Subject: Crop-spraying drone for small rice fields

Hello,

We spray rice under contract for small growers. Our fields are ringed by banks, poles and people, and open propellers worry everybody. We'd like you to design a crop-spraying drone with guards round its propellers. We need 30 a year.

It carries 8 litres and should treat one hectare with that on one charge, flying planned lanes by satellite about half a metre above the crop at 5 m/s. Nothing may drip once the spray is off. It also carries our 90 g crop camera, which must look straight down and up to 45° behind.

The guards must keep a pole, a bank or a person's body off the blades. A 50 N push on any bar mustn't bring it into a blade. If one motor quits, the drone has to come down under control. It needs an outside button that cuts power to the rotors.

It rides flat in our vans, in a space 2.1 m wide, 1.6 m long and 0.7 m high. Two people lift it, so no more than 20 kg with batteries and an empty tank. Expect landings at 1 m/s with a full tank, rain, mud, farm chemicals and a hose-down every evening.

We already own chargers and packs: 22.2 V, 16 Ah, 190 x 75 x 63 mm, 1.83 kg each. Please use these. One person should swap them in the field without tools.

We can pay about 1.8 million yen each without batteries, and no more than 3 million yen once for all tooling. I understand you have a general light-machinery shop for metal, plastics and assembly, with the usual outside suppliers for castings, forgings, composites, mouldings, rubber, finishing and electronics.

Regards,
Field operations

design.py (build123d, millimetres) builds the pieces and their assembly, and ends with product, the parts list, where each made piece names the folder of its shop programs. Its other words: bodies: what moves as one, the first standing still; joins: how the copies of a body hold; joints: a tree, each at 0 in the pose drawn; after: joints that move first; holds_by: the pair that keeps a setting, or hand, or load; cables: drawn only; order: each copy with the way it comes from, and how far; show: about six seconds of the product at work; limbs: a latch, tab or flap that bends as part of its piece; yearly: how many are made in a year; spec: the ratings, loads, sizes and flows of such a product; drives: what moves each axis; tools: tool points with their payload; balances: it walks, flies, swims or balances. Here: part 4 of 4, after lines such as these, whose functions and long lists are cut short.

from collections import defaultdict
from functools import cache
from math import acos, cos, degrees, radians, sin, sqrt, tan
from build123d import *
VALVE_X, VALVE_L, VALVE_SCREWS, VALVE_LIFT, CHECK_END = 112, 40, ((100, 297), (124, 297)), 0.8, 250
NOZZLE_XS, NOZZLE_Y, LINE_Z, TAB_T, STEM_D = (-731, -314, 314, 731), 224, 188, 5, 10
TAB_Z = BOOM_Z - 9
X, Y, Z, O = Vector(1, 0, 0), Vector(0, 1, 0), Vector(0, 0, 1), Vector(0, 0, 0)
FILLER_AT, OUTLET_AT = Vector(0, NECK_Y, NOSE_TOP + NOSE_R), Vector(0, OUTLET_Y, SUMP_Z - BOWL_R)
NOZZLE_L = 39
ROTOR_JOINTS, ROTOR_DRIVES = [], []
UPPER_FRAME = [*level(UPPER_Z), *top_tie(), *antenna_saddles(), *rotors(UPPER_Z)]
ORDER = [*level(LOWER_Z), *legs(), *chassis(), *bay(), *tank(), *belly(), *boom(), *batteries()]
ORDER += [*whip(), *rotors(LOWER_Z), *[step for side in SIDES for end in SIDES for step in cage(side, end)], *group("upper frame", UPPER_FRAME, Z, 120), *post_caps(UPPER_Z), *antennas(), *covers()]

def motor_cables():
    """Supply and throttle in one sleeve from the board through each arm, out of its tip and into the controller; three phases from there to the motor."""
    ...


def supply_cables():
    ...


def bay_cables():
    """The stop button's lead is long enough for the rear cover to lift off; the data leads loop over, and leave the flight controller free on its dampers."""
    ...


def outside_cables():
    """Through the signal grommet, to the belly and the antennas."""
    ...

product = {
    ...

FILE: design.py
    # Main supply. 44.4 V from two 6S packs in series: 80 A in hover, 184 A rated, 336 A peak. Socket, fuse, contactor and terminals of 350 A, 25 mm2 silicone leads, 30 mm2 bus bars.
    #   Each rotor has a 60 A fuse, an XT60 plug, a 14 AWG PTFE pair (42 A peak) and a throttle lead to its speed controller, which reports its current; three phases go on to the motor (sensorless, braked electrically).
    # Standing supply. 44.4 V, 0.5 A, from a 3 A fuse on the main fuse's inlet stud, to three branches of 1 A each:
    #   5 V 3 A (1.4 used): flight controller, and on its current-limited ports RTK receiver, radio, range finder, flow meter, level sensor and the compass in each radome.
    #     Each compass has a four-wire CAN lead beside its antenna's coax. The flight controller's own compass lies over the bus bars, and is switched off.
    #   12 V 3 A (0.9 used): image computer, and through it the camera.
    #   Stop button on a slow fuse, and behind it the contactor's 48 V coil and the precharge switch. Pressed, it leaves all eight drives and the spray gear dead.
    # Arming. The flight controller precharges the bus through 22 ohms, then pulses the coil; the auxiliary contact holds it in. Only the stop button or a release signal drops it:
    #   not a reset of the flight controller, nor the loss of any converter. Releasing the button doesn't close it again.
    # Spray supply. 12 V 5 A (1.9 used, 3.2 peak), from the bus through its own 2 A fuse: pump (1.3 A, 2.6 peak) and valve (0.35 A) through MOSFETs, and the tilt stepper, each behind a resettable fuse.
    # A sleeve or lead of several wires is drawn as one cable, without its small plugs
    "cables": [*motor_cables(), *supply_cables(), *bay_cables(), *outside_cables()],
    "order": ORDER,
    "show": [
        {"move": {**{joint["name"]: 360 for joint in ROTOR_JOINTS}, "camera tilt": -15, "valve": VALVE_LIFT}, "seconds": 1.5},
        {"move": {**{joint["name"]: 1440 for joint in ROTOR_JOINTS}, "camera tilt": 40, "valve": 0}, "seconds": 2, "steady": True},
        {"move": {**{joint["name"]: 2880 for joint in ROTOR_JOINTS}, "camera tilt": 30, "pump": 1440}, "seconds": 2.5, "steady": True},
    ],
    "spec": {
        "size": [1820, 1410, 612],
        "grams": 18000,  # an estimate, with batteries and an empty tank
        "volts": 44.4,
        "watts": 3500,  # hovering with a full tank
        "run_hours": 0.16,  # at that power, on 80 % of 710 Wh; the tank is empty after 0.14
        "flows": [{"of": "water", "bar": 3, "in": list(OUTLET_AT - Z * 5), "out": [x, NOZZLE_Y, TAB_Z - NOZZLE_L - 20], "open": {"valve": 0}, "shut": {"valve": VALVE_LIFT}, "bore": 3} for x in NOZZLE_XS],
    },
}
